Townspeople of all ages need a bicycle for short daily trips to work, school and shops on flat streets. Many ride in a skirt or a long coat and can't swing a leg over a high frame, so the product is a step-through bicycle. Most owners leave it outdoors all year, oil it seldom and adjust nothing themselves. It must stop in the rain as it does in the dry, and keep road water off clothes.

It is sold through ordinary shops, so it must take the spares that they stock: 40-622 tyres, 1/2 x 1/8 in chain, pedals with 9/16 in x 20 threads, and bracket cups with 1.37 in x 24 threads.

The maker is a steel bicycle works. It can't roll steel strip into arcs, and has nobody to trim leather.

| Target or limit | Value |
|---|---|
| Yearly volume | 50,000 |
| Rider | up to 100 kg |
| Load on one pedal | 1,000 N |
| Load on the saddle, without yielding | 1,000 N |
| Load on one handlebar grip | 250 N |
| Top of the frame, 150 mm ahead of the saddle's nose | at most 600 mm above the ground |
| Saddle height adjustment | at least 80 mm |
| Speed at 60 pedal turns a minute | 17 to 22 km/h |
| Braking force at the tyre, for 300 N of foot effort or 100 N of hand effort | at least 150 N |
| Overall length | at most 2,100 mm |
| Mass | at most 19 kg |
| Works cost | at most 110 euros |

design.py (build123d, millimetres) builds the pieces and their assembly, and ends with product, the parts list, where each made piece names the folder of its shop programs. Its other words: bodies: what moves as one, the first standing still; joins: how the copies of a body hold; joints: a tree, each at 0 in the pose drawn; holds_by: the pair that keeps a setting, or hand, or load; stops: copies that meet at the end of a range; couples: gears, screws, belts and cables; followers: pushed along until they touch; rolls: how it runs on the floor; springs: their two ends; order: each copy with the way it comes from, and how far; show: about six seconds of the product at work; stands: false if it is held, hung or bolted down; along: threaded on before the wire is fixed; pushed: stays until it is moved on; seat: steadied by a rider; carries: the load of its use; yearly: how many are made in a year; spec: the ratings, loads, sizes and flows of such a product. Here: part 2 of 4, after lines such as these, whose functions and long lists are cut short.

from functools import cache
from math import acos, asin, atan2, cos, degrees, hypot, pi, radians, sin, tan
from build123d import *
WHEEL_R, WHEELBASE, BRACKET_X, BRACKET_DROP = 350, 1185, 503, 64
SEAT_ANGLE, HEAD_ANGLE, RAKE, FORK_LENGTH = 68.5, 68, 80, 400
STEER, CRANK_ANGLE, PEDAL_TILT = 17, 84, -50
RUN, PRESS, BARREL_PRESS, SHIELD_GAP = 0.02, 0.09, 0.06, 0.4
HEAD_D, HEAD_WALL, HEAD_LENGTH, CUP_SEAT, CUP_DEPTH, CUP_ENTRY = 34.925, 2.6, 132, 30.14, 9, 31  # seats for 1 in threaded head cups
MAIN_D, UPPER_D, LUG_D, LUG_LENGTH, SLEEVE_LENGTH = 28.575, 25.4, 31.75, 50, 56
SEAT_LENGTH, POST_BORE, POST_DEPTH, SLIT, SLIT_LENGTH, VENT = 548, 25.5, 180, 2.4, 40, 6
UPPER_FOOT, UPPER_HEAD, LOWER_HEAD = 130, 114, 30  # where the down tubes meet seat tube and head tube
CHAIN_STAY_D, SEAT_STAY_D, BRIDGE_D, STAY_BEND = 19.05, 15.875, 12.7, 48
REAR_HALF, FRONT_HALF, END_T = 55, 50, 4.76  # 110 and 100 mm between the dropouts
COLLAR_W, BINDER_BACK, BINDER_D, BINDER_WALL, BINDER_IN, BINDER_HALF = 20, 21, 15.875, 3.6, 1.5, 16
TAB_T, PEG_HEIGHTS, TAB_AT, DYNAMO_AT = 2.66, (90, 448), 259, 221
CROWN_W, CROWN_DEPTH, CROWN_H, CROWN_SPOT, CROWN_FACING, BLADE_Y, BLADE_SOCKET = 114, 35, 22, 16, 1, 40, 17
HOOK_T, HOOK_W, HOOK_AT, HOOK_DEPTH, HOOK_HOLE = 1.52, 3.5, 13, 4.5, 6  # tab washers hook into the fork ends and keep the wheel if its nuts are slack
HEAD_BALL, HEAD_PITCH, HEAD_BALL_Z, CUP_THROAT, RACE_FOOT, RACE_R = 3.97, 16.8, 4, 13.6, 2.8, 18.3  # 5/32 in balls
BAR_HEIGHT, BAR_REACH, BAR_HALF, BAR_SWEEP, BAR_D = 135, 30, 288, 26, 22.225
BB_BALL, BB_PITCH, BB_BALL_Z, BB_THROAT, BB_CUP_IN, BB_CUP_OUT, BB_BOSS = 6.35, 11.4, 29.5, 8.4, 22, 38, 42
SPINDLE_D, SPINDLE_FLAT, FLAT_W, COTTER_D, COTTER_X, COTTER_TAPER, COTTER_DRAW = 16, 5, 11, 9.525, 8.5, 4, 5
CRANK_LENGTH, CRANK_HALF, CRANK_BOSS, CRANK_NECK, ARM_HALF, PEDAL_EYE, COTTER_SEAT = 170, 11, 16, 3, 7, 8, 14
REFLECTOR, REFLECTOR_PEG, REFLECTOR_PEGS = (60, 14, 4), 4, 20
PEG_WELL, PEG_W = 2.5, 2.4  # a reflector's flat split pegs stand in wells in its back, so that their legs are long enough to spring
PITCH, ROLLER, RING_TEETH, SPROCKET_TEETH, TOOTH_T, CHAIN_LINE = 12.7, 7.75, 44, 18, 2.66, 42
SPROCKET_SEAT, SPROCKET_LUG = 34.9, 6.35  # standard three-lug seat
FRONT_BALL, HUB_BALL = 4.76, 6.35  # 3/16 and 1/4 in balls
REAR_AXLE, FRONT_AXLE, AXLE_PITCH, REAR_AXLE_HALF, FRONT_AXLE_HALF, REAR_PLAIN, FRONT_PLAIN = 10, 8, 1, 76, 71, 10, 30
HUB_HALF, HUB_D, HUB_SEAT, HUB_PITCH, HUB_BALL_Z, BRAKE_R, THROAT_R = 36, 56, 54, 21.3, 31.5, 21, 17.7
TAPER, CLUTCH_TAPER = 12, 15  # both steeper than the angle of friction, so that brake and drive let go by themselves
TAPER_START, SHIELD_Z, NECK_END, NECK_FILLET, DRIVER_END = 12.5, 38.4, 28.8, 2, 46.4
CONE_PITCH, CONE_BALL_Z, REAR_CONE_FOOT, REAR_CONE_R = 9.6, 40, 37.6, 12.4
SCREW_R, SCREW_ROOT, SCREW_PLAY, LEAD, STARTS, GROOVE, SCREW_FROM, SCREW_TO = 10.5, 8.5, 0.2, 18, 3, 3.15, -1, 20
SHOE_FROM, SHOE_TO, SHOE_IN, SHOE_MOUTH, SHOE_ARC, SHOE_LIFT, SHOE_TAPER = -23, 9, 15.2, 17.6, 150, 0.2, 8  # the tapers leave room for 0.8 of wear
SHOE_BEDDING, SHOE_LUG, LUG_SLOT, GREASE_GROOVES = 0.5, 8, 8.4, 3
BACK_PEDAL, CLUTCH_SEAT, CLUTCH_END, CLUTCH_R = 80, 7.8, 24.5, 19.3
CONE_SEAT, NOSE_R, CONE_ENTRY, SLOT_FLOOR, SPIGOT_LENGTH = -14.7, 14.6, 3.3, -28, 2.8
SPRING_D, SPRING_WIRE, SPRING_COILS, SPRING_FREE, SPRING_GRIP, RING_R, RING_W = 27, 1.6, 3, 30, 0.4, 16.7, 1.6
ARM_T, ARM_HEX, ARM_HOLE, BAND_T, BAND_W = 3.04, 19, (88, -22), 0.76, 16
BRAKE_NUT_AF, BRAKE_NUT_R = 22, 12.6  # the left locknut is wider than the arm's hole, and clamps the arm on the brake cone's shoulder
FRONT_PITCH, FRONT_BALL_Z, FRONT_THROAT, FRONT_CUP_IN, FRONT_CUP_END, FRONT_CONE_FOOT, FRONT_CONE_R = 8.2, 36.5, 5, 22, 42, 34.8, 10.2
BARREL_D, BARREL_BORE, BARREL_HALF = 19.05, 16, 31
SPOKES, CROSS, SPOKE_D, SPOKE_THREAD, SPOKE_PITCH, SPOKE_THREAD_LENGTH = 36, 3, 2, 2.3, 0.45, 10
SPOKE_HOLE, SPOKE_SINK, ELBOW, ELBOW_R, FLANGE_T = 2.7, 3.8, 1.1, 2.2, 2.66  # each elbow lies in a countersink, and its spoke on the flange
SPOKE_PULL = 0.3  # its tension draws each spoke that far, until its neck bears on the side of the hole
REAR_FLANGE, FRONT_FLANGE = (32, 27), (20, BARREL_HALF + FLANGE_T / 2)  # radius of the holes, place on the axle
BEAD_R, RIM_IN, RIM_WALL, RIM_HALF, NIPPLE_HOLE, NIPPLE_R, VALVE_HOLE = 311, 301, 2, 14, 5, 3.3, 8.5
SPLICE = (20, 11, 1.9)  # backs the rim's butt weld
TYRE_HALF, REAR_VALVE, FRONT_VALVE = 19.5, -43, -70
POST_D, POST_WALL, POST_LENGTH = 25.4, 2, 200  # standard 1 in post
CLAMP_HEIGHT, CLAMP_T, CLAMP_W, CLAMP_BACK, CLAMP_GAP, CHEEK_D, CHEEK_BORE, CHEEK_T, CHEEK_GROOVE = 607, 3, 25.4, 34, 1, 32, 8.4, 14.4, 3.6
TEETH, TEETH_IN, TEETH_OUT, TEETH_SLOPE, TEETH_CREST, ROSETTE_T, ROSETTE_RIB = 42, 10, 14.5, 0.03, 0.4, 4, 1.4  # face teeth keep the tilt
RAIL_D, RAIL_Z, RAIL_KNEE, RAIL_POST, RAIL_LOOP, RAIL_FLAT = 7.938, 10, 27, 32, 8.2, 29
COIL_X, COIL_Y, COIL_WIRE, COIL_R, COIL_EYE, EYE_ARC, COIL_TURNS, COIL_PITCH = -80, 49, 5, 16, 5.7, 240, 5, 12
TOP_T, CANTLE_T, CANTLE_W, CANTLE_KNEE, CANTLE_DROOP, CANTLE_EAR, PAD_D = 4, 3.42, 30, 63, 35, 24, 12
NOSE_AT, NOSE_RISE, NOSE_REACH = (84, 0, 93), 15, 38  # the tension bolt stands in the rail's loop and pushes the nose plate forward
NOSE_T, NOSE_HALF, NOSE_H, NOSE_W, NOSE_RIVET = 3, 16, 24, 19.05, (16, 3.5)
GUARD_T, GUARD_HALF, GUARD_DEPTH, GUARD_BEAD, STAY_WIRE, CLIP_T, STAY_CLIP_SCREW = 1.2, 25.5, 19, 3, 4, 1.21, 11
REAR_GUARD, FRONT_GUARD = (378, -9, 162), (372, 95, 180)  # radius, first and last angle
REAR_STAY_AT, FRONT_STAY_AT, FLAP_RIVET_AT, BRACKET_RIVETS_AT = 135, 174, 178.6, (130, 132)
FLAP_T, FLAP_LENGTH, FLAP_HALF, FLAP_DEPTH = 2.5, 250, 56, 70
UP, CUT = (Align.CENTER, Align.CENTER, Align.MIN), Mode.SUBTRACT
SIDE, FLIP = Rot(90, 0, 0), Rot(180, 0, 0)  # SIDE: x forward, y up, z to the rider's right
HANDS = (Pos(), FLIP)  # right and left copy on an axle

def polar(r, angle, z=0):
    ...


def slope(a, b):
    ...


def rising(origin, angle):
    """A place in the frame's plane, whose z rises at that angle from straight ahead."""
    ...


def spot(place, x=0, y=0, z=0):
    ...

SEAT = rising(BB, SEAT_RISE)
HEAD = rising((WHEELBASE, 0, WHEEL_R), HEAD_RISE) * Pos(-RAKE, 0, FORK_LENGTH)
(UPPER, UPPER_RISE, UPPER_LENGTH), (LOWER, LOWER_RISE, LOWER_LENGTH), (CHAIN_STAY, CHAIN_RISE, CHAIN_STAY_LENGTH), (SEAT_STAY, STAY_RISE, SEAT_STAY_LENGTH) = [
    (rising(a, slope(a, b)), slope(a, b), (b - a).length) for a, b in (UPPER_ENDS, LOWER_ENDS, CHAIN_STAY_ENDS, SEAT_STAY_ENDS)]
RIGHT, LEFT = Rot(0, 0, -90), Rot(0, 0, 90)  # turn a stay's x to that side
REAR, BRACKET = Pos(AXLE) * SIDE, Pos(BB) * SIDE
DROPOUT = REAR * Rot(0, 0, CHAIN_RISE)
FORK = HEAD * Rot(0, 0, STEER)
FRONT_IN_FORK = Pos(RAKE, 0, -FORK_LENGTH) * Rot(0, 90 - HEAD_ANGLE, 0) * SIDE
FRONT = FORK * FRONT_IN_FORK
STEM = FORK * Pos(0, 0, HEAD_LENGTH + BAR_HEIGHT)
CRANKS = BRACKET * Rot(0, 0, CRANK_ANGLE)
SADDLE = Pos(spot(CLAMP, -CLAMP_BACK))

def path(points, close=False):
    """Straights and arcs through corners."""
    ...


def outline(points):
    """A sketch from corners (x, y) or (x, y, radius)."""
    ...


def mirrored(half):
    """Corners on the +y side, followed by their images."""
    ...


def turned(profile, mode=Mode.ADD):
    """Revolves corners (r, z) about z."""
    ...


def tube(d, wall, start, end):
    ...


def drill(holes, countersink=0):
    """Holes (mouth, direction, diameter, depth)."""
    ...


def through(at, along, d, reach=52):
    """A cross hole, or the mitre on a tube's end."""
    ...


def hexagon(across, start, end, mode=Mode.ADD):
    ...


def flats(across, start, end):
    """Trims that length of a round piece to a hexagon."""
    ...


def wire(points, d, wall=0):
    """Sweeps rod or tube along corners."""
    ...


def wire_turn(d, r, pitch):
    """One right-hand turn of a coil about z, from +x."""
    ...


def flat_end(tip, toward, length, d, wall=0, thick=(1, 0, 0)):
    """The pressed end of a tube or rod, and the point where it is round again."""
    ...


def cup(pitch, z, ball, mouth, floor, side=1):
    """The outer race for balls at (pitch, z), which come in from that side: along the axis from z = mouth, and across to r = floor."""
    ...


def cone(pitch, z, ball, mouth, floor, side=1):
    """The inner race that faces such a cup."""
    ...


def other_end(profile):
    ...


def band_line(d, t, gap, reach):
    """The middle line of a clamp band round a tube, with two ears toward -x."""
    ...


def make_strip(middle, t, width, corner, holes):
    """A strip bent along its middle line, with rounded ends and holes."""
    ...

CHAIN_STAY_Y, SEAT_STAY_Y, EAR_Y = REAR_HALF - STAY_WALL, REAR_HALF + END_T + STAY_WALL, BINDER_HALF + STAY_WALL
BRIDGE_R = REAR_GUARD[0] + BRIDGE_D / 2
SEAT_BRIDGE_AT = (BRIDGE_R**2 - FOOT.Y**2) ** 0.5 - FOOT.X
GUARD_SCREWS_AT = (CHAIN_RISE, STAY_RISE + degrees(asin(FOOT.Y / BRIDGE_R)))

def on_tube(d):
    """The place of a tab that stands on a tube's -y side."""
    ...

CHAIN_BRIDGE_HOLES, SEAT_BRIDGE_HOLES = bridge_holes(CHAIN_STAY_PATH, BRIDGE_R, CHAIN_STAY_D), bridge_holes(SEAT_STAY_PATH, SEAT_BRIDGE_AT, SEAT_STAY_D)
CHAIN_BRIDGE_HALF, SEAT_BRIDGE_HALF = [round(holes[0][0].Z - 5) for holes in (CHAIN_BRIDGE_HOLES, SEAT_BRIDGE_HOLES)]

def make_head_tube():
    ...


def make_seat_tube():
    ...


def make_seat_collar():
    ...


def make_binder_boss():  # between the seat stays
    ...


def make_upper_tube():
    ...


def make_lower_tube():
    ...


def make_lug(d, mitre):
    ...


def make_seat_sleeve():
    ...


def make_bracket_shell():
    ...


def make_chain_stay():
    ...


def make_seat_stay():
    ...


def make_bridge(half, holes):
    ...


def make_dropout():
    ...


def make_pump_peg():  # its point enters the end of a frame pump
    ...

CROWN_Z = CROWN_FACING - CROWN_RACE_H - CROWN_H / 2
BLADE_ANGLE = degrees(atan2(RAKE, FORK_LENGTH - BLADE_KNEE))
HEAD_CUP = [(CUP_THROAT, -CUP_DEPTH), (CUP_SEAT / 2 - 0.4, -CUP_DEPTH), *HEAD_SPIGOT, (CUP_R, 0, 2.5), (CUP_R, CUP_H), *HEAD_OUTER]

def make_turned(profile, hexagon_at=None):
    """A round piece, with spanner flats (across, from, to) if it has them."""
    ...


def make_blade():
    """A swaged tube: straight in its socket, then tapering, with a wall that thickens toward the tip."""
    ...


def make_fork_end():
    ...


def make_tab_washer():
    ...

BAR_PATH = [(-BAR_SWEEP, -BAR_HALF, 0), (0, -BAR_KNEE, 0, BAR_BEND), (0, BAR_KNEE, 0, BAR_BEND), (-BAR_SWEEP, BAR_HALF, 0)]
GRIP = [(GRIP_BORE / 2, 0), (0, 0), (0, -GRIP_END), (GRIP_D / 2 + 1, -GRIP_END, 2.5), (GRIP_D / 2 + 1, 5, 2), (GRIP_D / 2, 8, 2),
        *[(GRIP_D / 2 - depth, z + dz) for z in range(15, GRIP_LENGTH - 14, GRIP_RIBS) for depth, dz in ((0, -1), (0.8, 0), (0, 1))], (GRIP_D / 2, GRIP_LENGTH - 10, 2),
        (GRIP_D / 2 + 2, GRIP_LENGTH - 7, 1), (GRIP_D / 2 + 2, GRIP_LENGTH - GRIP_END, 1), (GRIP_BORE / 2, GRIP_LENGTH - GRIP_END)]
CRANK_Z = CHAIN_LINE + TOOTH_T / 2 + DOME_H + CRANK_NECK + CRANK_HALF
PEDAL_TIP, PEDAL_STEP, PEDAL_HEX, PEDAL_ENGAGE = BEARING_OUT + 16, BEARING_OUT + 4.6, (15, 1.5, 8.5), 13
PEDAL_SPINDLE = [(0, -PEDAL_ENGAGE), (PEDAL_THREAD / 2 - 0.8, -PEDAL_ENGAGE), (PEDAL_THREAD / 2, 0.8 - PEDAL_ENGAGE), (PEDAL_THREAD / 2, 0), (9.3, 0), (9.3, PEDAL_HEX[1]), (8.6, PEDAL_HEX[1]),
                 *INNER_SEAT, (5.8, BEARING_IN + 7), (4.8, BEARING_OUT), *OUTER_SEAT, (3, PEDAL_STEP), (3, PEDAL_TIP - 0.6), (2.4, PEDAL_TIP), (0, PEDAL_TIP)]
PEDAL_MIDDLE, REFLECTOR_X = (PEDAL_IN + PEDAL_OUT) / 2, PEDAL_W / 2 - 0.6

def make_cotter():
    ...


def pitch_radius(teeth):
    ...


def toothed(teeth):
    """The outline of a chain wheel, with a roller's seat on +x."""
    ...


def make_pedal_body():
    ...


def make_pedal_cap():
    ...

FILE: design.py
def make_reflector():
    with BuildPart() as peg:
        turned([(0, PEG_WELL), (REFLECTOR_PEG / 2, PEG_WELL), (REFLECTOR_PEG / 2, -3), (REFLECTOR_PEG / 2 + 0.5, -3), (1.6, -6), (0, -6)])
        Box(6, PEG_W, 12, mode=Mode.INTERSECT)
        Box(2, 6, 12, mode=CUT)
    with BuildPart() as piece:
        with BuildSketch():
            RectangleRounded(*REFLECTOR[:2], 2)
        extrude(amount=REFLECTOR[2])
        with Locations((-REFLECTOR_PEGS, 0, 0), (REFLECTOR_PEGS, 0, 0)):
            Cylinder(REFLECTOR_PEG / 2 + 1, PEG_WELL, align=UP, mode=CUT)
            add(peg.part)
    return piece.part

def sagging(a, b, links):
    """The pins of a slack run of chain from a up to b."""
    low, high = 1e-6, 0.05
    for _ in range(40):
        half = (low + high) / 2
        low, high = (half, high) if PITCH * sin(links * half) / sin(half) > (b - a).length else (low, half)
    heading, down, pins = degrees(atan2((b - a).Y, (b - a).X)), 1 if b.X > a.X else -1, [a]
    for k in range(links - 1):
        pins.append(pins[-1] + polar(PITCH, heading + down * degrees(half) * (2 * k + 1 - links)))
    return pins


def chain_link(inside, pin):
    with BuildPart() as link:
        for z in (inside, -inside - 1):
            extrude(outline(mirrored([(-10.6, 5.6, 4.3), (0, 2.8), (10.6, 5.6, 4.3)])).moved(Pos(0, 0, z)), 1)
        with GridLocations(PITCH, 0, 2, 1):
            Cylinder(pin / 2, 2 * inside + 1)
    return link.part


def make_chain():
    centre = Vector(BRACKET_X, -BRACKET_DROP)
    ring = [centre + polar(pitch_radius(RING_TEETH), CRANK_ANGLE - 360 * k / RING_TEETH) for k in range(-1, 22)]
    sprocket = [polar(pitch_radius(SPROCKET_TEETH), 240 - 360 * k / SPROCKET_TEETH) for k in range(9)]
    pins = ring[:-1] + sagging(ring[-1], sprocket[0], 43) + sprocket[:-1] + sagging(sprocket[-1], ring[0], 39)
    links = chain_link(1.7, ROLLER), chain_link(2.8, 3.6)
    with BuildPart() as piece:
        add([Pos((a + b) / 2) * Rot(0, 0, degrees(atan2((b - a).Y, (b - a).X))) * links[k % 2] for k, (a, b) in enumerate(zip(pins, pins[1:] + pins[:1]))], clean=False)
    return piece.part


# ---- Hubs: z along the axle, to the right ----

TAN, CLUTCH_TAN = tan(radians(TAPER)), tan(radians(CLUTCH_TAPER))
FLANGE_IN, SPROCKET_Z, REAR_NUT_Z, FRONT_NUT_Z = REAR_FLANGE[1] - FLANGE_T / 2, CHAIN_LINE - TOOTH_T / 2, REAR_HALF - 5, FRONT_HALF - 4
SHOE_TRAVEL, SHOE_REST = SHOE_LIFT / TAN, SHOE_MOUTH - SHOE_LIFT  # along the axle; the radius at which the tapers meet a shoe at rest
FREE_TRAVEL = LEAD * BACK_PEDAL / 360 - SHOE_TRAVEL - SHOE_LIFT / CLUTCH_TAN
# The end coils of the right-hand drag spring grip a spigot on the brake cone and one on the clutch, so the clutch has to travel along the screw;
# the spring also pushes the clutch back out of the shoes
SPIGOT_R = SPRING_D / 2 - SPRING_WIRE + SPRING_GRIP
CONE_NOSE, CLUTCH_NOSE = CONE_SEAT + SPIGOT_LENGTH, CLUTCH_SEAT - SPIGOT_LENGTH
SHIELD_R = HUB_PITCH + HUB_BALL / 2 - SHIELD_GAP  # the cones' shoulders close the shell's mouths, keeping dirt out and grease in


def taper_z(r):
    """Where the shell's drive taper has that radius."""
    return TAPER_START + (BRAKE_R - r) / CLUTCH_TAN


def spoke_holes(r, z):
    """A flange's holes, each from the side on which its spoke's elbow lies."""
    return [(polar(r, 720 * k / SPOKES, z + side * FLANGE_T / 2), (0, 0, -side), SPOKE_HOLE, FLANGE_T + 1) for k, side in enumerate((-1, 1) * (SPOKES // 4))]


HUB_END = [(HUB_D / 2, FLANGE_IN), (HUB_SEAT / 2, FLANGE_IN), (HUB_SEAT / 2, HUB_HALF - 2), (HUB_SEAT / 2 - 0.6, HUB_HALF)]
HUB_BORE = [*cup(HUB_PITCH, HUB_BALL_Z, HUB_BALL, HUB_HALF, THROAT_R), (THROAT_R, taper_z(THROAT_R)), (BRAKE_R, TAPER_START), *other_end(cup(HUB_PITCH, HUB_BALL_Z, HUB_BALL, HUB_HALF, BRAKE_R))]
HUB_SHELL = [*other_end(HUB_END), *HUB_END, *HUB_BORE]

BRAKE_HEX, CONE_BASE = (ARM_HEX, 0.2 - REAR_NUT_Z, ARM_T - REAR_NUT_Z), (HUB_PITCH - HUB_BALL / 2 - RUN - SHOE_REST) / TAN - SHOE_FROM
BRAKE_RACE = [*other_end(cone(HUB_PITCH, HUB_BALL_Z, HUB_BALL, CONE_BASE, SHIELD_R)), (SHOE_REST - CONE_ENTRY * TAN, SHOE_FROM + CONE_ENTRY)]  # and on into the fixed taper
BRAKE_CONE = [(REAR_AXLE / 2, BRAKE_HEX[1]), (10.8, BRAKE_HEX[1]), (10.8, BRAKE_HEX[2]), (14, BRAKE_HEX[2]), (15, -SHIELD_Z, 1), (SHIELD_R, -SHIELD_Z), *BRAKE_RACE,
              (NOSE_R, SHOE_FROM + CONE_ENTRY), (NOSE_R, CONE_SEAT), (SPIGOT_R, CONE_SEAT), (SPIGOT_R, CONE_NOSE - 0.8), (SPIGOT_R - 0.8, CONE_NOSE), (REAR_AXLE / 2, CONE_NOSE)]
BRAKE_NUT_HEX = (BRAKE_NUT_AF, REAR_NUT_Z, REAR_HALF)
BRAKE_NUT = [(REAR_AXLE / 2, REAR_NUT_Z), (BRAKE_NUT_R, REAR_NUT_Z), (BRAKE_NUT_R, REAR_HALF), (REAR_AXLE / 2, REAR_HALF)]

CLUTCH_BORE, CLUTCH_SPIGOT = SCREW_ROOT + SCREW_PLAY, [(SPIGOT_R - 0.6, CLUTCH_NOSE), (SPIGOT_R, CLUTCH_NOSE + 0.6), (SPIGOT_R, CLUTCH_SEAT)]
BRAKE_TAPER = [(SHOE_REST + (CLUTCH_SEAT - SHOE_TO - FREE_TRAVEL) * CLUTCH_TAN, CLUTCH_SEAT), (CLUTCH_R, SHOE_TO + FREE_TRAVEL + (CLUTCH_R - SHOE_REST) / CLUTCH_TAN)]
DRIVE_TAPER = [(CLUTCH_R, taper_z(CLUTCH_R)), (BRAKE_R - (CLUTCH_END - TAPER_START) * CLUTCH_TAN, CLUTCH_END)]
CLUTCH = [(CLUTCH_BORE, CLUTCH_NOSE), *CLUTCH_SPIGOT, *BRAKE_TAPER, *DRIVE_TAPER, (CLUTCH_BORE, CLUTCH_END)]

DRIVER_BORE, NECK_R, THREAD_START, RING_Z = REAR_AXLE + 0.8, SCREW_ROOT - 0.1, SCREW_FROM - LEAD / STARTS, SPROCKET_Z + TOOTH_T
NECK_START = SCREW_TO + NECK_FILLET
SCREW_BLANK = [(0, SCREW_FROM), (SCREW_R, SCREW_FROM), (SCREW_R, SCREW_TO), (NECK_R, SCREW_TO, NECK_FILLET), (NECK_R, NECK_START), (0, NECK_START)]
DRIVER_RACE, DRIVER_CUP = cone(HUB_PITCH, HUB_BALL_Z, HUB_BALL, NECK_END, SHIELD_R), cup(CONE_PITCH, CONE_BALL_Z, HUB_BALL, DRIVER_END, DRIVER_BORE / 2)
SPROCKET_SHOULDER = [(SHIELD_R, SHIELD_Z), (19.5, SHIELD_Z), (19.5, SPROCKET_Z), (SPROCKET_SEAT / 2, SPROCKET_Z)]
DRIVER = [(DRIVER_BORE / 2, NECK_START), (NECK_R, NECK_START), (NECK_R, NECK_END, NECK_FILLET), *DRIVER_RACE, *SPROCKET_SHOULDER, (SPROCKET_SEAT / 2, RING_Z), (RING_R, RING_Z),
          (RING_R, RING_Z + RING_W), (SPROCKET_SEAT / 2, RING_Z + RING_W), (SPROCKET_SEAT / 2, DRIVER_END), *DRIVER_CUP]
LUG_SEATS = [(polar(SPROCKET_SEAT / 2, 120 * k, DRIVER_END), (0, 0, -1), SPROCKET_LUG, DRIVER_END - SPROCKET_Z) for k in range(3)]

REAR_HEX, FRONT_HEX = (17, DRIVER_END + 0.1, REAR_NUT_Z), (13, FRONT_CUP_END, FRONT_NUT_Z)
REAR_RACE, FRONT_RACE = cone(CONE_PITCH, CONE_BALL_Z, HUB_BALL, REAR_CONE_FOOT, REAR_CONE_R), cone(FRONT_PITCH, FRONT_BALL_Z, FRONT_BALL, FRONT_CONE_FOOT, FRONT_CONE_R)
REAR_CONE = [(REAR_AXLE / 2, REAR_CONE_FOOT), *REAR_RACE, (REAR_CONE_R, REAR_HEX[1]), (9.7, REAR_HEX[1]), (9.7, REAR_NUT_Z), (REAR_AXLE / 2, REAR_NUT_Z)]
FRONT_CONE = [(FRONT_AXLE / 2, FRONT_CONE_FOOT), *FRONT_RACE, (FRONT_CONE_R, FRONT_CUP_END), (7.4, FRONT_CUP_END), (7.4, FRONT_NUT_Z), (FRONT_AXLE / 2, FRONT_NUT_Z)]
FRONT_OUTER = cup(FRONT_PITCH, FRONT_BALL_Z, FRONT_BALL, FRONT_CUP_END, FRONT_THROAT)
FRONT_SPIGOT = [((BARREL_BORE + BARREL_PRESS) / 2, z) for z in (FRONT_CUP_IN + 1, BARREL_HALF)]
FRONT_CUP = [(FRONT_THROAT, FRONT_CUP_IN), (BARREL_BORE / 2 - 0.4, FRONT_CUP_IN), *FRONT_SPIGOT, (FRONT_FLANGE[0] + 4, BARREL_HALF, 0.5),
             (FRONT_FLANGE[0] + 4, BARREL_HALF + FLANGE_T, 0.5), (13, BARREL_HALF + FLANGE_T, 1.5), (13, FRONT_CUP_END, 1), *FRONT_OUTER]
FRONT_SPOKE_HOLES, REAR_SPOKE_HOLES = spoke_holes(*FRONT_FLANGE), spoke_holes(REAR_FLANGE[0], FLANGE_T / 2)
CLIP_GAP = CHAIN_STAY_Y - REAR_NUT_Z - BAND_T
ARM_CLIP = band_line(CHAIN_STAY_D - 0.2, BAND_T, CLIP_GAP, 9 - ARM_HOLE[1]), BAND_T, BAND_W, 3, [through((ARM_HOLE[1], 0, 0), (0, 1, 0), 6.6)]

def axle_profile(d, half, plain):
    """Rolled threads from both ends up to the plain middle."""
    return mirrored([(0, half), (d / 2 - 0.7, half), (d / 2, half - 0.7), (d / 2, plain), (d / 2 - 0.3, plain)])


REAR_AXLE_PROFILE, FRONT_AXLE_PROFILE = axle_profile(REAR_AXLE, REAR_AXLE_HALF, REAR_PLAIN), axle_profile(FRONT_AXLE, FRONT_AXLE_HALF, FRONT_PLAIN)


def steep_thread(inner, outer, turn):
    """The grooves of the three-start square thread, a copy for each lead and start."""
    section = Plane.XZ * outline([(inner, -GROOVE / 2), (outer, -GROOVE / 2), (outer, GROOVE / 2), (inner, GROOVE / 2)])
    groove = Solid.sweep(section, Wire([Edge.make_helix(LEAD, LEAD, (inner + outer) / 2)]), is_frenet=True)
    for k in range(STARTS):
        for lead in range(2):
            add(groove.moved(Pos(0, 0, THREAD_START + LEAD * lead) * Rot(0, 0, turn + 360 * k / STARTS)), mode=CUT)


def make_driver():
    with BuildPart() as piece:
        turned(SCREW_BLANK)
        steep_thread(SCREW_ROOT, SCREW_R + 0.5, 0)
        turned(DRIVER)
        drill([through((0, 0, 20), (0, 0, 1), DRIVER_BORE, 60), *LUG_SEATS])
    return piece.part


def make_clutch():
    with BuildPart() as piece:
        turned(CLUTCH)
        steep_thread(SCREW_ROOT - 0.3, SCREW_R + SCREW_PLAY, 180 / STARTS)
    return piece.part


def make_brake_cone():
    with BuildPart() as piece:
        turned(BRAKE_CONE)
        flats(*BRAKE_HEX)
        with Locations((0, 0, SLOT_FLOOR)):
            Box(40, LUG_SLOT, 20, align=UP, mode=CUT)
    return piece.part

def make_shoe():
    """Its two tapers lie about an axis of their own, so that the cones bear on their middles as the shoe wears."""
    with BuildPart() as piece:
        wall = outline([(SHOE_IN, SHOE_FROM), (BRAKE_R, SHOE_FROM), (BRAKE_R, SHOE_TO), (SHOE_IN, SHOE_TO)])
        revolve((Plane.XZ * wall).rotate(Axis.Z, -SHOE_ARC / 2), Axis.Z, SHOE_ARC)
        for z, inward, rise in ((SHOE_FROM, Pos(), TAN), (SHOE_TO, FLIP, CLUTCH_TAN)):
            with Locations(Pos(-SHOE_BEDDING, 0, z) * inward):
                Cone(SHOE_MOUTH + SHOE_BEDDING, SHOE_MOUTH + SHOE_BEDDING - SHOE_TAPER * rise, SHOE_TAPER, rotation=(0, 0, 180), align=UP, mode=CUT)
        extrude(outline(mirrored([(8.5, SHOE_LUG / 2, 1), (SHOE_MOUTH + 1, SHOE_LUG / 2)])).moved(Pos(0, 0, SHOE_FROM)), SHOE_TAPER)
        drill([(polar(BRAKE_R + 0.3, SHOE_ARC * (k / (GREASE_GROOVES + 1) - 0.5), SHOE_FROM), (0, 0, 1), 2.6, SHOE_TO - SHOE_FROM) for k in range(1, GREASE_GROOVES + 1)])
    return piece.part


def make_drag_spring():  # pressed together from SPRING_FREE, and drawn SPRING_GRIP into the spigots that it grips
    return make_ring(SPRING_D - 2 * SPRING_WIRE, SPRING_D, CLUTCH_SEAT - CONE_SEAT)


def rear_flange_plan():  # its bore leaves a gap for the braze
    with BuildSketch() as plan:
        Circle(REAR_FLANGE[0] + 4.5)
        Circle(HUB_SEAT / 2 + 0.05, mode=CUT)
    return plan.sketch


def make_rear_flange():
    with BuildPart() as piece:
        extrude(rear_flange_plan(), FLANGE_T)
        drill(REAR_SPOKE_HOLES, SPOKE_SINK)
    return piece.part


def make_sprocket():
    with BuildPart() as piece:
        with BuildSketch():
            add(toothed(SPROCKET_TEETH))
            Circle(SPROCKET_SEAT / 2 + 0.08, mode=CUT)
            with PolarLocations(SPROCKET_SEAT / 2, 3):
                Circle(SPROCKET_LUG / 2 - 0.1)
        extrude(amount=TOOTH_T)
    return piece.part


def make_snap_ring():
    with BuildPart() as piece:
        tube(2 * RING_R + 4.4, 2.2, 0.02, RING_W - 0.02)
        with Locations(polar(RING_R, 60)):
            Cylinder(3, 10, mode=CUT)
    return piece.part


def make_brake_arm():
    x, y = ARM_HOLE
    with BuildPart() as piece:
        extrude(outline([(-18, 18, 17), (-18, -18, 17), (14, -22, 40), (42, -36, 30), (x + 8, y - 8, 7), (x + 8, y + 8, 7), (36, -15, 12), (16, 18, 16)]), ARM_T)
        hexagon(ARM_HEX + 0.4, 0, ARM_T, CUT)
        drill([through((x, y, 0), (0, 0, 1), 6.6)])
    return piece.part


def make_front_cup():
    with BuildPart() as piece:
        turned(FRONT_CUP)
        drill(FRONT_SPOKE_HOLES, SPOKE_SINK)
    return piece.part


def make_barrel():
    with BuildPart() as piece:
        tube(BARREL_D, (BARREL_D - BARREL_BORE) / 2, -BARREL_HALF, BARREL_HALF)
    return piece.part


def make_ball_ring(pitch, ball, count):
    with BuildPart() as piece:
        tube(2 * pitch + 0.8, 0.8, -0.6, 0.6)
        with PolarLocations(pitch, count):
            Sphere(ball / 2)
    return piece.part


# ---- Wheels: x through the valve ----

RIM = mirrored([(RIM_IN + RIM_WALL, 6), (BEAD_R - 3, 7.5), (BEAD_R, 8), (BEAD_R, 11.5), (BEAD_R + 6.5, 11.5), (BEAD_R + 6.5, RIM_HALF), (BEAD_R - 3, RIM_HALF - 0.5), (RIM_IN + 2, 10), (RIM_IN, 6)])
RIM_HOLES = [(polar(RIM_IN - 2, 360 * (k + 0.5) / SPOKES), polar(1, 360 * (k + 0.5) / SPOKES), NIPPLE_HOLE, 6) for k in range(SPOKES)] + [((RIM_IN - 2, 0, 0), (1, 0, 0), VALVE_HOLE, 6)]
NIPPLE_AT = RIM_IN + RIM_WALL + (NIPPLE_R**2 - (NIPPLE_HOLE / 2) ** 2) ** 0.5  # the centre of its ball seat
SPOKE_NECK, SPOKE_HEAD = ELBOW + FLANGE_T + 0.2, (3.8, 1.2)
TAPE_R = NIPPLE_AT + 0.6


def lacing(flange):
    """The place of each spoke's elbow and of its nipple, laced three-cross."""
    places = []
    for k in range(SPOKES):
        side, lead, angle = (1, -1)[k % 2], (1, -1)[k // 2 % 2], 360 * (k + 0.5) / SPOKES
        hole, nipple = polar(flange[0], angle + lead * CROSS * 720 / SPOKES, side * flange[1]), polar(NIPPLE_AT, angle)
        run = (nipple - hole).normalized()
        hole += run * SPOKE_PULL
        elbow = hole + (Vector(0, 0, 1) - run * run.Z).normalized() * side * lead * (ELBOW + FLANGE_T / 2)
        run, out = (nipple - elbow).normalized(), elbow - hole
        places.append((Plane(elbow, run, out - run * run.dot(out)).location, Plane(nipple, z_dir=run).location))
    return places


def spoke_path(flange):
    length = min((nipple.position - elbow.position).length for elbow, nipple in lacing(flange))
    return [(0, 0, -SPOKE_NECK - SPOKE_HEAD[1]), (0, 0, 0, ELBOW_R), (int(length) - 1, 0, 0)]


def make_spoke(flange):
    with BuildPart() as piece:
        points = spoke_path(flange)
        wire(points, SPOKE_D)
        with Locations(points[0]):
            Cylinder(SPOKE_HEAD[0] / 2, SPOKE_HEAD[1], align=UP)
        with Locations(Plane(points[-1], z_dir=(-1, 0, 0))):
            Cylinder(SPOKE_THREAD / 2, SPOKE_THREAD_LENGTH, align=UP)
    return piece.part


def make_nipple():
    with BuildPart() as piece:
        Sphere(NIPPLE_R, arc_size2=8, align=None)
        tube(4, 2, -13, -1)
        drill([through((0, 0, 0), (0, 0, 1), SPOKE_THREAD, 30), ((0, 0, -13), (0, 0, 1), SPOKE_THREAD + 0.2, 4.5)])
    return piece.part


def make_rim():
    # Its ends butt opposite the valve, where they are welded over the splice and dressed flush
    with BuildPart() as piece:
        turned(RIM)
        drill(RIM_HOLES)
    return piece.part


def make_rim_splice():
    with BuildPart() as piece:
        with BuildSketch():
            RectangleRounded(*SPLICE[:2], 2)
        extrude(amount=SPLICE[2])
    return piece.part


VALVE = [(0, 0), (4, 0), (4, 24), (3.6, 25), (3.6, 31), (4, 31), (4, 42, 1.5), (0, 42)]
TYRE_INSIDE = [(BEAD_R + 7, 8.5), (327, TYRE_HALF - 3), (336, TYRE_HALF - 4), (WHEEL_R - 5, 7)]
TREAD = [(WHEEL_R - 2, 9.8), (WHEEL_R - 3.2, 9.2), (WHEEL_R - 1.5, 8.4), (WHEEL_R - 0.5, 5.2), (WHEEL_R - 2, 4.5), (WHEEL_R - 0.3, 3.8), (WHEEL_R, 0.7), (WHEEL_R - 1.6, 0)]


def make_tyre():
    with BuildPart() as piece:
        side = [(BEAD_R, 11.5), (BEAD_R + 6.8, 11.5), (323, TYRE_HALF - 2), (329, TYRE_HALF), (336, TYRE_HALF - 0.7), (341, TYRE_HALF - 3), (345, 13.5)]
        turned(mirrored(side + TREAD) + mirrored([(BEAD_R, 8.5), *TYRE_INSIDE])[::-1])
    return piece.part


def make_inner_tube():
    with BuildPart() as piece:
        with BuildSketch(Plane.XZ):
            add(outline(mirrored([(TAPE_R + 0.8, 6), *TYRE_INSIDE])))
            offset(amount=-1, kind=Kind.INTERSECTION, mode=CUT)
        revolve(axis=Axis.Z)
        add(radial(TAPE_R + 1, 0) * FLIP * make_turned(VALVE))
    return piece.part


def make_rim_tape():
    with BuildPart() as piece:
        turned(mirrored([(TAPE_R, 6.8), (TAPE_R + 0.8, 6.8)]))
        drill([((TAPE_R - 1, 0, 0), (1, 0, 0), VALVE_HOLE, 3)])
    return piece.part


# ---- Saddle: from the clamp bolt, x forward, z up ----

SADDLE_BAND = band_line(POST_D + 0.04, CLAMP_T, CLAMP_GAP, CLAMP_BACK + 15), CLAMP_T, CLAMP_W, 0.5, [through((-CLAMP_BACK, 0, 0), (0, 1, 0), 8.5)]
PLUG = [(0, 2), (POST_D / 2 - 0.2, 2, 1.5), (POST_D / 2 - 0.2, 0), (11, 0), (11, -10, 1), (9, -10), (9, 0), (0, 0)]
CHEEK_OUT = CHEEK_T + RAIL_D / 2 - CHEEK_GROOVE  # from the rail's axis to a cheek's back
RAIL_Y = CLAMP_GAP + CLAMP_T + ROSETTE_T + CHEEK_OUT
NOSE = rising(NOSE_AT, NOSE_RISE)  # the middle of the rail's loop; z along the tension bolt
RAIL_SPLAY = Vector(COIL_X + 28, COIL_Y - RAIL_Y).normalized()
RAIL_FRONT = spot(NOSE, RAIL_POST)  # here the rail turns up into its loop; it narrows on the last part of the way
RAIL_WAIST = Vector(RAIL_KNEE, 0, RAIL_Z) * 0.4 + RAIL_FRONT * 0.6
RAIL_PATH = mirrored([tuple(Vector(COIL_X, COIL_Y, RAIL_Z) + RAIL_SPLAY * 9), (-28, RAIL_Y, RAIL_Z, 20), (RAIL_KNEE, RAIL_Y, RAIL_Z, 20),
                      (RAIL_WAIST.X, RAIL_Y, RAIL_WAIST.Z, 20), (RAIL_FRONT.X, RAIL_LOOP, RAIL_FRONT.Z, 16), (*spot(NOSE, -RAIL_LOOP, RAIL_LOOP), RAIL_LOOP)])
RAIL_HOLES = [through((COIL_X, y, RAIL_Z), (0, 0, -1), 6.6, 8) for y in (COIL_Y, -COIL_Y)]
COIL_Z = RAIL_Z + 0.2 * RAIL_D + COIL_WIRE / 2
CANTLE_Z = COIL_Z + COIL_TURNS * COIL_PITCH + COIL_WIRE / 2 + CANTLE_T / 2
CANTLE = Pos(COIL_X + 6, 0, CANTLE_Z) * Rot(0, -90, 0)  # x up, y across, z to the rear
CANTLE_LINE = mirrored([(-CANTLE_EAR * sin(radians(CANTLE_DROOP)), CANTLE_KNEE + CANTLE_EAR * cos(radians(CANTLE_DROOP))), (0, CANTLE_KNEE, 12)])
CANTLE_RIVETS = [CANTLE * Rot(90 - 90 * side, 0, 0) * at * Rot(0, 90, 0) * Pos(0, 0, -CANTLE_T / 2) for side in (1, -1)
                 for at in (Pos(0, CANTLE_KNEE, 0) * Rot(0, 0, CANTLE_DROOP) * Pos(0, 14, 0), Pos(0, 24, 0))]
NOSE_LINE = mirrored([(NOSE_H, NOSE_HALF - NOSE_T / 2), (NOSE_T / 2, NOSE_HALF - NOSE_T / 2, 1.5 * NOSE_T)])
NOSE_PLATE = NOSE * Pos(0, 0, NOSE_REACH) * Rot(0, 90, 0)
NOSE_RIVETS = [NOSE_PLATE * Pos(NOSE_RIVET[0], side * (NOSE_HALF - NOSE_T), -NOSE_RIVET[1]) * Rot(-90 * side, 0, 0) for side in (1, -1)]
TOP_ROWS = [(-111, 34, 50, 12), (-108, 55, 71, 18), (-98, 79, 81, 24), (-80, 93, 83.5, 28), (-55, 96, 83.5, 30), (-20, 80, 82, 34), (20, 54, 88, 38), (58, 32, 103, 32),
            (90, 20, 116, 18), (114, 17, 121, 12), (134, 16, 115, 11), (144, 13, 102, 11), (147, 10, 86, 10)]  # the underside: x, half width, height, depth of the crown
TOP_EDGE = [(-130, 72), (-50, 57, 300), (42, 30, 55), (105, 78, 150), (170, 107)]
TOP_FOOT = 22


def saddle_skin():
    """The saddle top before its edge is trimmed."""
    arches = []
    for x, half, top, crown in TOP_ROWS:
        skirt = top - crown - TOP_FOOT
        side = [(half + 0.5 + 0.07 * skirt * k, top - crown - skirt * k) for k in (1, 0.5, 0.15)] + [(0.96 * half, top - 0.8 * crown), (0.78 * half, top - 0.28 * crown), (0.45 * half, top - 0.03 * crown)]
        arches.append(Wire([Edge.make_spline([Vector(x, y, z) for y, z in side + [(0, top)] + [(-y, z) for y, z in side[::-1]]])]))
    face = Shell.make_loft(arches).face()
    return Solid.thicken(face, TOP_T if face.normal_at().Z > 0 else -TOP_T)


def above_edge():
    return Solid.extrude(Plane.XZ.offset(-120) * outline([*TOP_EDGE, (170, 150), (-130, 150)]), (0, -240, 0))


TOP_HOLES = [(spot(at, z=14), at.position - spot(at, z=1), d, 15) for d, rivets in ((4, CANTLE_RIVETS), (5, NOSE_RIVETS)) for at in rivets]


def make_saddle_moulding():
    with BuildPart() as piece:
        add(saddle_skin())
        add(above_edge(), mode=Mode.INTERSECT)
        with Locations(*[at * Pos(0, 0, CANTLE_T) for at in CANTLE_RIVETS]):
            Cylinder(PAD_D / 2, 6, align=UP)
        with Locations(*[at * Pos(0, 0, NOSE_T) for at in NOSE_RIVETS]):
            Cone(PAD_D / 2 - 1, PAD_D / 2 + 2, 4, align=UP)
    return piece.part


def make_saddle_top():
    with BuildPart() as piece:
        add(make_saddle_moulding())
        drill(TOP_HOLES)
    return piece.part


def rivet_holes(place, rivets, d=4.2):
    return [through(spot(place.inverse() * at), spot(place.inverse() * at, z=-1) - spot(place.inverse() * at), d, 8) for at in rivets]


# The two plates under the saddle top
CANTLE_STRIP = CANTLE_LINE, CANTLE_T, CANTLE_W, 8, rivet_holes(CANTLE, CANTLE_RIVETS) + [through((0, y, CANTLE.position.X - COIL_X), (1, 0, 0), 6.6, 8) for y in (COIL_Y, -COIL_Y)]
NOSE_STRIP = NOSE_LINE, NOSE_T, NOSE_W, 0.5, rivet_holes(NOSE_PLATE, NOSE_RIVETS, 5.2) + [through((0, 0, 0), (1, 0, 0), 8.5, 8)]


def make_rail():
    with BuildPart() as piece:
        start, end = [flat_end(RAIL_PATH[a], RAIL_PATH[b][:3], RAIL_FLAT, RAIL_D, thick=(0, 0, 1)) for a, b in ((0, 1), (-1, -2))]
        wire([start, *RAIL_PATH[1:-1], end], RAIL_D)
        drill(RAIL_HOLES)
    return piece.part


def make_coil():
    """A helix, with a flat spiral and an eye for the bolt at each end."""
    spiral = (COIL_R + COIL_EYE) / 2
    section = Face(Wire.make_circle(COIL_WIRE / 2, Plane((COIL_R, 0, 0), (1, 0, 0), (0, 1, 0))))
    turn = wire_turn(COIL_WIRE, COIL_R, COIL_PITCH)
    lead_in = Solid.revolve(section, 180, Axis((COIL_R - spiral, 0, 0), (0, 0, -1)))
    eye = Solid.revolve(section.rotate(Axis((COIL_R - spiral, 0, 0), (0, 0, 1)), 180), EYE_ARC, Axis((0, 0, 0), (0, 0, -1)))
    ends = [end * bend for end in (Pos(), Pos(0, 0, COIL_TURNS * COIL_PITCH) * FLIP) for bend in (lead_in, eye)]
    with BuildPart() as piece:
        add(turn.fuse(*[Pos(0, 0, COIL_PITCH * k) * turn for k in range(1, COIL_TURNS)], *ends, glue=True, tol=0.001))
    return piece.part


def serrate(place):
    """Cuts radial teeth about that place's plane, between a sunk middle and a sunk rim."""
    half = tan(pi / TEETH)
    groove = Solid.make_loft([Wire.make_polygon([(r, 0, -TEETH_SLOPE * r), *[(r, side * 2 * half * r, 3 * TEETH_SLOPE * r) for side in (1, -1)]]) for r in (TEETH_IN - 1, TEETH_OUT + 1)])
    with BuildPart() as lands:
        turned([(0, -0.6), (TEETH_IN - 1, -0.6), (TEETH_IN + 1, 1.4), (TEETH_OUT - 1, 1.4), (TEETH_OUT + 1, -0.6), (CHEEK_D, -0.6), (CHEEK_D, 2), (0, 2)])
    add(place * lands.part, mode=CUT)
    for k in range(TEETH):
        add(place * Rot(0, 0, 360 * k / TEETH) * groove, mode=CUT)


def make_cheek(toothed_back=False):
    with BuildPart() as piece:
        tube(CHEEK_D, (CHEEK_D - CHEEK_BORE) / 2, -CHEEK_OUT - (TEETH_CREST if toothed_back else 0), CHEEK_T - CHEEK_OUT)
        drill([through((0, RAIL_Z, 0), (1, 0, 0), RAIL_D)])
        if toothed_back:
            serrate(Pos(0, 0, -CHEEK_OUT) * FLIP)
    return piece.part


def make_rosette():
    """A toothed plate, whose two ribs lie along the edges of the band's ear."""
    with BuildPart() as piece:
        with BuildSketch(Plane.XY.offset(-ROSETTE_RIB)):
            RectangleRounded(CHEEK_D, CHEEK_D, 4)
            Circle(CHEEK_BORE / 2, mode=CUT)
        extrude(amount=ROSETTE_RIB + ROSETTE_T + TEETH_CREST)
        channel = [(side * (CLAMP_W / 2 + wider), z) for side, wider, z in ((1, 0.1, 0), (1, 0.3, -ROSETTE_RIB), (-1, 0.3, -ROSETTE_RIB), (-1, 0.1, 0))]
        extrude(Plane.YZ * outline(channel), CHEEK_D, both=True, mode=CUT)
        serrate(Pos(0, 0, ROSETTE_T))
    return piece.part


def make_seat_post():
    with BuildPart() as piece:
        tube(POST_D, POST_WALL, -POST_LENGTH, 0)
    return piece.part


# ---- Mudguards: about the wheel's axle ----


def guard_section(r):
    """A shallow channel with a round bead on each edge."""
    edge, out = r - GUARD_DEPTH, GUARD_HALF + GUARD_BEAD / 2
    inner, outer = [[(r - inset, 11 - 0.25 * inset, 11 - inset), (r - 7 - 0.8 * inset, GUARD_HALF - 3 - 0.8 * inset, 11 - inset)] for inset in (GUARD_T, 0)]
    return mirrored([*inner, (edge, GUARD_HALF - GUARD_T, 1), (edge, out, 1.3), (edge + GUARD_BEAD, out, 1.3), (edge + GUARD_BEAD, GUARD_HALF - 0.7), *outer[::-1]])

def radial(r, angle, z=0):
    """A place at that radius, with z outward and y along the axle."""
    return Plane(polar(r, angle, z), polar(1, angle + 90), polar(1, angle)).location


def clip_screws(guard, at):
    return [at + side * degrees(STAY_CLIP_SCREW / guard[0]) for side in (1, -1)]


REAR_GUARD_HOLES = [(angle, 0, 5.5) for angle in (*GUARD_SCREWS_AT, *clip_screws(REAR_GUARD, REAR_STAY_AT))]  # angle, place across, diameter
FLAP_RIVETS = [(FLAP_RIVET_AT, z, 3.2) for z in (-4.7, 4.7)]
FRONT_GUARD_HOLES = [*[(angle, 0, 5.5) for angle in clip_screws(FRONT_GUARD, FRONT_STAY_AT)], *FLAP_RIVETS, *[(angle, 0, 4.2) for angle in BRACKET_RIVETS_AT]]
STAY_CLIP_LINE = mirrored([(-1.0, 18), (-CLIP_T / 2, 3.8, 1.5 * CLIP_T), (-7.2, 0, (STAY_WIRE + CLIP_T) / 2)])
BRACKET_T, BRACKET_W = 1.9, 16
BRACKET_FOOT = FRONT_IN_FORK * radial(FRONT_GUARD[0] + BRACKET_T / 2, sum(BRACKET_RIVETS_AT) / 2)
BRACKET_X_AT = -CROWN_SPOT - 1.6 - BRACKET_T / 2
BRACKET_TOE = spot(BRACKET_FOOT, 13)
BRACKET_LINE = [(BRACKET_X_AT, CROWN_Z + 8), (BRACKET_X_AT, BRACKET_TOE.Z + (BRACKET_X_AT - BRACKET_TOE.X) * tan(radians(slope(BRACKET_TOE, BRACKET_FOOT.position))), 1.5 * BRACKET_T), (BRACKET_TOE.X, BRACKET_TOE.Z)]


def guard_holes(guard, holes):
    return [through(polar(guard[0], angle, z), polar(-1, angle), d, 6) for angle, z, d in holes]


def make_guard(guard, holes):
    with BuildPart() as piece:
        revolve((Plane.XZ * outline(guard_section(guard[0]))).rotate(Axis.Z, guard[1]), Axis.Z, guard[2] - guard[1])
        drill(guard_holes(guard, holes))
    return piece.part


def stay_path(guard, axle, half):
    """One wire from an eye on the axle, across the inside of the guard, to the other eye."""
    eye, z, r = (axle + STAY_WIRE) / 2 + 0.3, half + END_T + STAY_WIRE / 2, guard[0] - GUARD_T - STAY_WIRE / 2
    side = [(eye, 0, z), (eye, eye, z, eye), (-eye, eye, z, eye), (-eye, -eye, z, eye), (24, -eye, z, 6), (guard[0] - GUARD_DEPTH - 7, 0, GUARD_HALF + 1.5, 6), (r, 0, 9.5, 6)]
    return side + [(p[0], p[1], -p[2], *p[3:]) for p in side[::-1]]


REAR_STAY_PATH, FRONT_STAY_PATH = stay_path(REAR_GUARD, REAR_AXLE, REAR_HALF), stay_path(FRONT_GUARD, FRONT_AXLE, FRONT_HALF + HOOK_T)


def make_guard_stay(points):
    with BuildPart() as piece:
        wire(points, STAY_WIRE)
    return piece.part


STAY_CLIP = STAY_CLIP_LINE, CLIP_T, 12, 3, [through((0, y, 0), (1, 0, 0), 5.5, 8) for y in (STAY_CLIP_SCREW, -STAY_CLIP_SCREW)]

GUARD_BRACKET = BRACKET_LINE, BRACKET_T, BRACKET_W, 3, [through((BRACKET_X_AT, CROWN_Z, 0), (1, 0, 0), 6.6, 8),
                                                        *rivet_holes(SIDE, [FRONT_IN_FORK * radial(FRONT_GUARD[0], angle) for angle in BRACKET_RIVETS_AT])]
FLAP_TAB, FLAP_TOP = 16, (GUARD_HALF - GUARD_T - 0.3, GUARD_DEPTH - 2)
FLAP_HOLES = [through((0, -FRONT_GUARD[0] * radians(FRONT_GUARD[2] - angle), z), (1, 0, 0), d, 10) for angle, z, d in FLAP_RIVETS]


def flap_body(inset, past=0):
    """All that lies within the flap's outer (inset 0) or inner face; x toward the mudguard, y down from its end."""
    rows = [(-FLAP_TAB - past, *FLAP_TOP), (0, *FLAP_TOP), (FLAP_LENGTH, FLAP_HALF, FLAP_DEPTH), (FLAP_LENGTH + past, FLAP_HALF, FLAP_DEPTH)][:4 if past else 3]
    return Solid.make_loft([path([(x, y, z, *r) for x, z, *r in mirrored([(-depth - past, half - inset), (-0.38 * depth - 0.6 * inset, 0.88 * half - 0.9 * inset, 0.4 * half - inset),
                                                                          (-inset, 0.44 * half - 0.25 * inset, 0.4 * half - inset)])], close=True) for y, half, depth in rows], ruled=True)


def make_mud_flap():
    with BuildPart() as piece:
        add(flap_body(0))
        add(flap_body(FLAP_T, 1), mode=CUT)
        drill(FLAP_HOLES)
    return piece.part


# ---- Standard parts ----

HEX = {5: (8, 3.5), 6: (10, 4), 8: (13, 5.3), 10: (16, 6.4)}  # across flats, height of a bolt's head
WASHER = {6: (6.4, 12, 1.6), 8: (8.4, 16, 1.6), 10: (10.5, 20, 2)}
NOSE_WASHER, FLAP_WASHER = (8.4, 21, 4), (3.2, 9, 0.8)  # thick, to bridge the rail's loop; wide, to hold the rubber


def make_bolt(d, length):
    with BuildPart() as piece:
        tube(d, d / 2, -length, 0)
        hexagon(HEX[d][0], 0, HEX[d][1])
    return piece.part


def make_screw(d, length, head, height):
    return make_turned([(0, -length), (d / 2, -length), (d / 2, 0), (head / 2, 0), (head / 2, 0.3 * height), (0.3 * head, height), (0, height)])


def make_nut(d, height):
    with BuildPart() as piece:
        hexagon(HEX[d][0], 0, height)
        Hole(d / 2)
    return piece.part


def make_flange_nut():
    with BuildPart() as piece:
        hexagon(HEX[6][0], 0, 6)
        turned([(0, 0), (7.1, 0), (7.1, 1.1), (5, 2), (0, 2)])
        Hole(3)
    return piece.part


def make_ring(bore, outside, height):
    with BuildPart() as piece:
        tube(outside, (outside - bore) / 2, 0, height)
    return piece.part


def make_rivet(d, grip):
    r, h = 0.875 * d, 0.6 * d
    return make_turned([(0, h), (0.75 * r, h, h), (r, 0), (d / 2, 0), (d / 2, -grip), (r, -grip), (0.75 * r, -grip - h, h), (0, -grip - h)])


# ---- Assembly ----

TOP_CUP, BOTTOM_CUP = Pos(0, 0, HEAD_LENGTH), FLIP
BINDER = SEAT * Pos(-BINDER_BACK, 0, SEAT_LENGTH - COLLAR_W / 2) * SIDE
CRANK_PLACES = [CRANKS * Rot(0, turn, 0) * Pos(0, 0, CRANK_Z) for turn in (0, 180)]
COTTERS = [CRANKS * Rot(0, 0, 90 - 90 * side) * Pos(COTTER_X, 0, side * CRANK_Z) * Rot(-90, 0, 0) for side in (1, -1)]
PEDALS = [crank * Pos(CRANK_LENGTH, 0, PEDAL_EYE) * Rot(0, 0, side * (PEDAL_TILT - CRANK_ANGLE)) for crank, side in zip(CRANK_PLACES, (1, -1))]
REFLECTORS = [pedal * Rot(0, 0, turn) * Pos(REFLECTOR_X, 0, PEDAL_MIDDLE) * Rot(0, 90, 0) for pedal in PEDALS for turn in (0, 180)]
WHEELS = [REAR * Rot(0, 0, REAR_VALVE), FRONT * Rot(0, 0, FRONT_VALVE)]
FLANGES = [Rot(0, 0, 180 / SPOKES), Rot(0, 0, 540 / SPOKES) * FLIP]
LACING = [lacing(REAR_FLANGE), lacing(FRONT_FLANGE)]
SHOES = [DROPOUT * Rot(0, 0, turn) * Pos(-SHOE_LIFT, 0, 0) for turn in (0, 180)]
ARM_BOLT = DROPOUT * Pos(*ARM_HOLE, 0)
GRIPS = [STEM * Pos(BAR_REACH, 0, 0) * Plane(BAR_PATH[a], z_dir=Vector(BAR_PATH[b][:3]) - Vector(BAR_PATH[a])).location for a, b in ((0, 1), (3, 2))]
CHEEKS = [SADDLE * SIDE * Rot(0, turn, 0) * Pos(0, 0, RAIL_Y) for turn in (0, 180)]
COILS = [SADDLE * Pos(COIL_X, y, COIL_Z) for y in (-COIL_Y, COIL_Y)]
COIL_EYES = [coil * end * Pos(0, 0, COIL_WIRE / 2) for end in (Pos(), Pos(0, 0, COIL_TURNS * COIL_PITCH) * FLIP) for coil in COILS]
GUARDS = [(REAR, REAR_GUARD, REAR_STAY_AT), (FRONT, FRONT_GUARD, FRONT_STAY_AT)]
CLIP_SCREWS = [hub * radial(guard[0], angle) for hub, guard, at in GUARDS for angle in clip_screws(guard, at)]
BRIDGE_SCREWS = [REAR * radial(REAR_GUARD[0], angle) for angle in GUARD_SCREWS_AT]
FORK_ENDS = FORK * Pos(RAKE, 0, -FORK_LENGTH) * SIDE * Rot(0, 0, BLADE_ANGLE - 90)
CROWN_BOLT = FORK * Pos(0, 0, CROWN_Z) * Rot(0, 90, 0)


def up(z):
    return Pos(0, 0, z)


if __name__ == "__main__":
    chain_stay, seat_stay, dropout, peg, fork_end = make_chain_stay(), make_seat_stay(), make_dropout(), make_pump_peg(), make_fork_end()
    blade, tab_washer, head_cup, grip = make_blade(), make_tab_washer(), make_turned(HEAD_CUP), make_turned(GRIP)
    cotter, pedal_spindle, pedal_body, pedal_cap, reflector = make_cotter(), make_turned(PEDAL_SPINDLE, PEDAL_HEX), make_pedal_body(), make_pedal_cap(), make_reflector()
    flange, shoe, front_cup, front_cone = make_rear_flange(), make_shoe(), make_front_cup(), make_turned(FRONT_CONE, FRONT_HEX)
    rear_spoke, front_spoke, nipple, rim, tape, inner_tube, tyre = make_spoke(REAR_FLANGE), make_spoke(FRONT_FLANGE), make_nipple(), make_rim(), make_rim_tape(), make_inner_tube(), make_tyre()
    head_balls, bracket_balls, hub_balls, front_balls = make_ball_ring(HEAD_PITCH, HEAD_BALL, 16), make_ball_ring(BB_PITCH, BB_BALL, 9), make_ball_ring(HUB_PITCH, HUB_BALL, 18), make_ball_ring(FRONT_PITCH, FRONT_BALL, 7)
    coil, cheek, toothed_cheek, rosette, stay_clip = make_coil(), make_cheek(), make_cheek(True), make_rosette(), make_strip(*STAY_CLIP)
    washer = {d: make_ring(*sizes) for d, sizes in WASHER.items()}
    lock5, nut6, nut8, nut10, lock6 = make_nut(5, 6.2), make_nut(6, 5.2), make_nut(8, 6.8), make_nut(10, 8.4), make_nut(6, 7)
    assembly = Compound(children=[
        BRACKET * make_bracket_shell(),  # Bracket shell-1
        SEAT * make_seat_tube(),  # Seat tube-1
        SEAT * up(UPPER_FOOT + 5 - SLEEVE_LENGTH / 2) * make_seat_sleeve(),  # Seat sleeve-1
        SEAT * up(SEAT_LENGTH) * make_seat_collar(),  # Seat collar-1
        *[BINDER * hand * make_binder_boss() for hand in HANDS],  # Binder boss
        HEAD * make_head_tube(),  # Head tube-1
        UPPER * make_upper_tube(),  # Upper tube-1
        LOWER * make_lower_tube(),  # Lower tube-1
        UPPER * make_lug(MAIN_D, "seat"),  # Seat lug-1
        UPPER * up(UPPER_LENGTH) * FLIP * make_lug(MAIN_D, "upper"),  # Upper head lug-1
        LOWER * up(LOWER_LENGTH) * FLIP * make_lug(LUG_D, "lower"),  # Lower head lug-1
        *[CHAIN_STAY * side * chain_stay for side in (RIGHT, LEFT)],  # Chain stay
        *[SEAT_STAY * side * seat_stay for side in (RIGHT, LEFT)],  # Seat stay
        *[DROPOUT * up(z) * dropout for z in (REAR_HALF, -REAR_HALF - END_T)],  # Dropout
        DROPOUT * Pos(BRIDGE_R, 0, 0) * make_bridge(CHAIN_BRIDGE_HALF, CHAIN_BRIDGE_HOLES),  # Chain stay bridge-1
        Pos(spot(SEAT_STAY, z=SEAT_BRIDGE_AT)) * SIDE * Rot(0, 0, STAY_RISE) * make_bridge(SEAT_BRIDGE_HALF, SEAT_BRIDGE_HOLES),  # Seat stay bridge-1
        *[SEAT * up(z) * hand * RIGHT * on_tube(MAIN_D) * peg for z, hand in zip(PEG_HEIGHTS, HANDS)],  # Pump peg
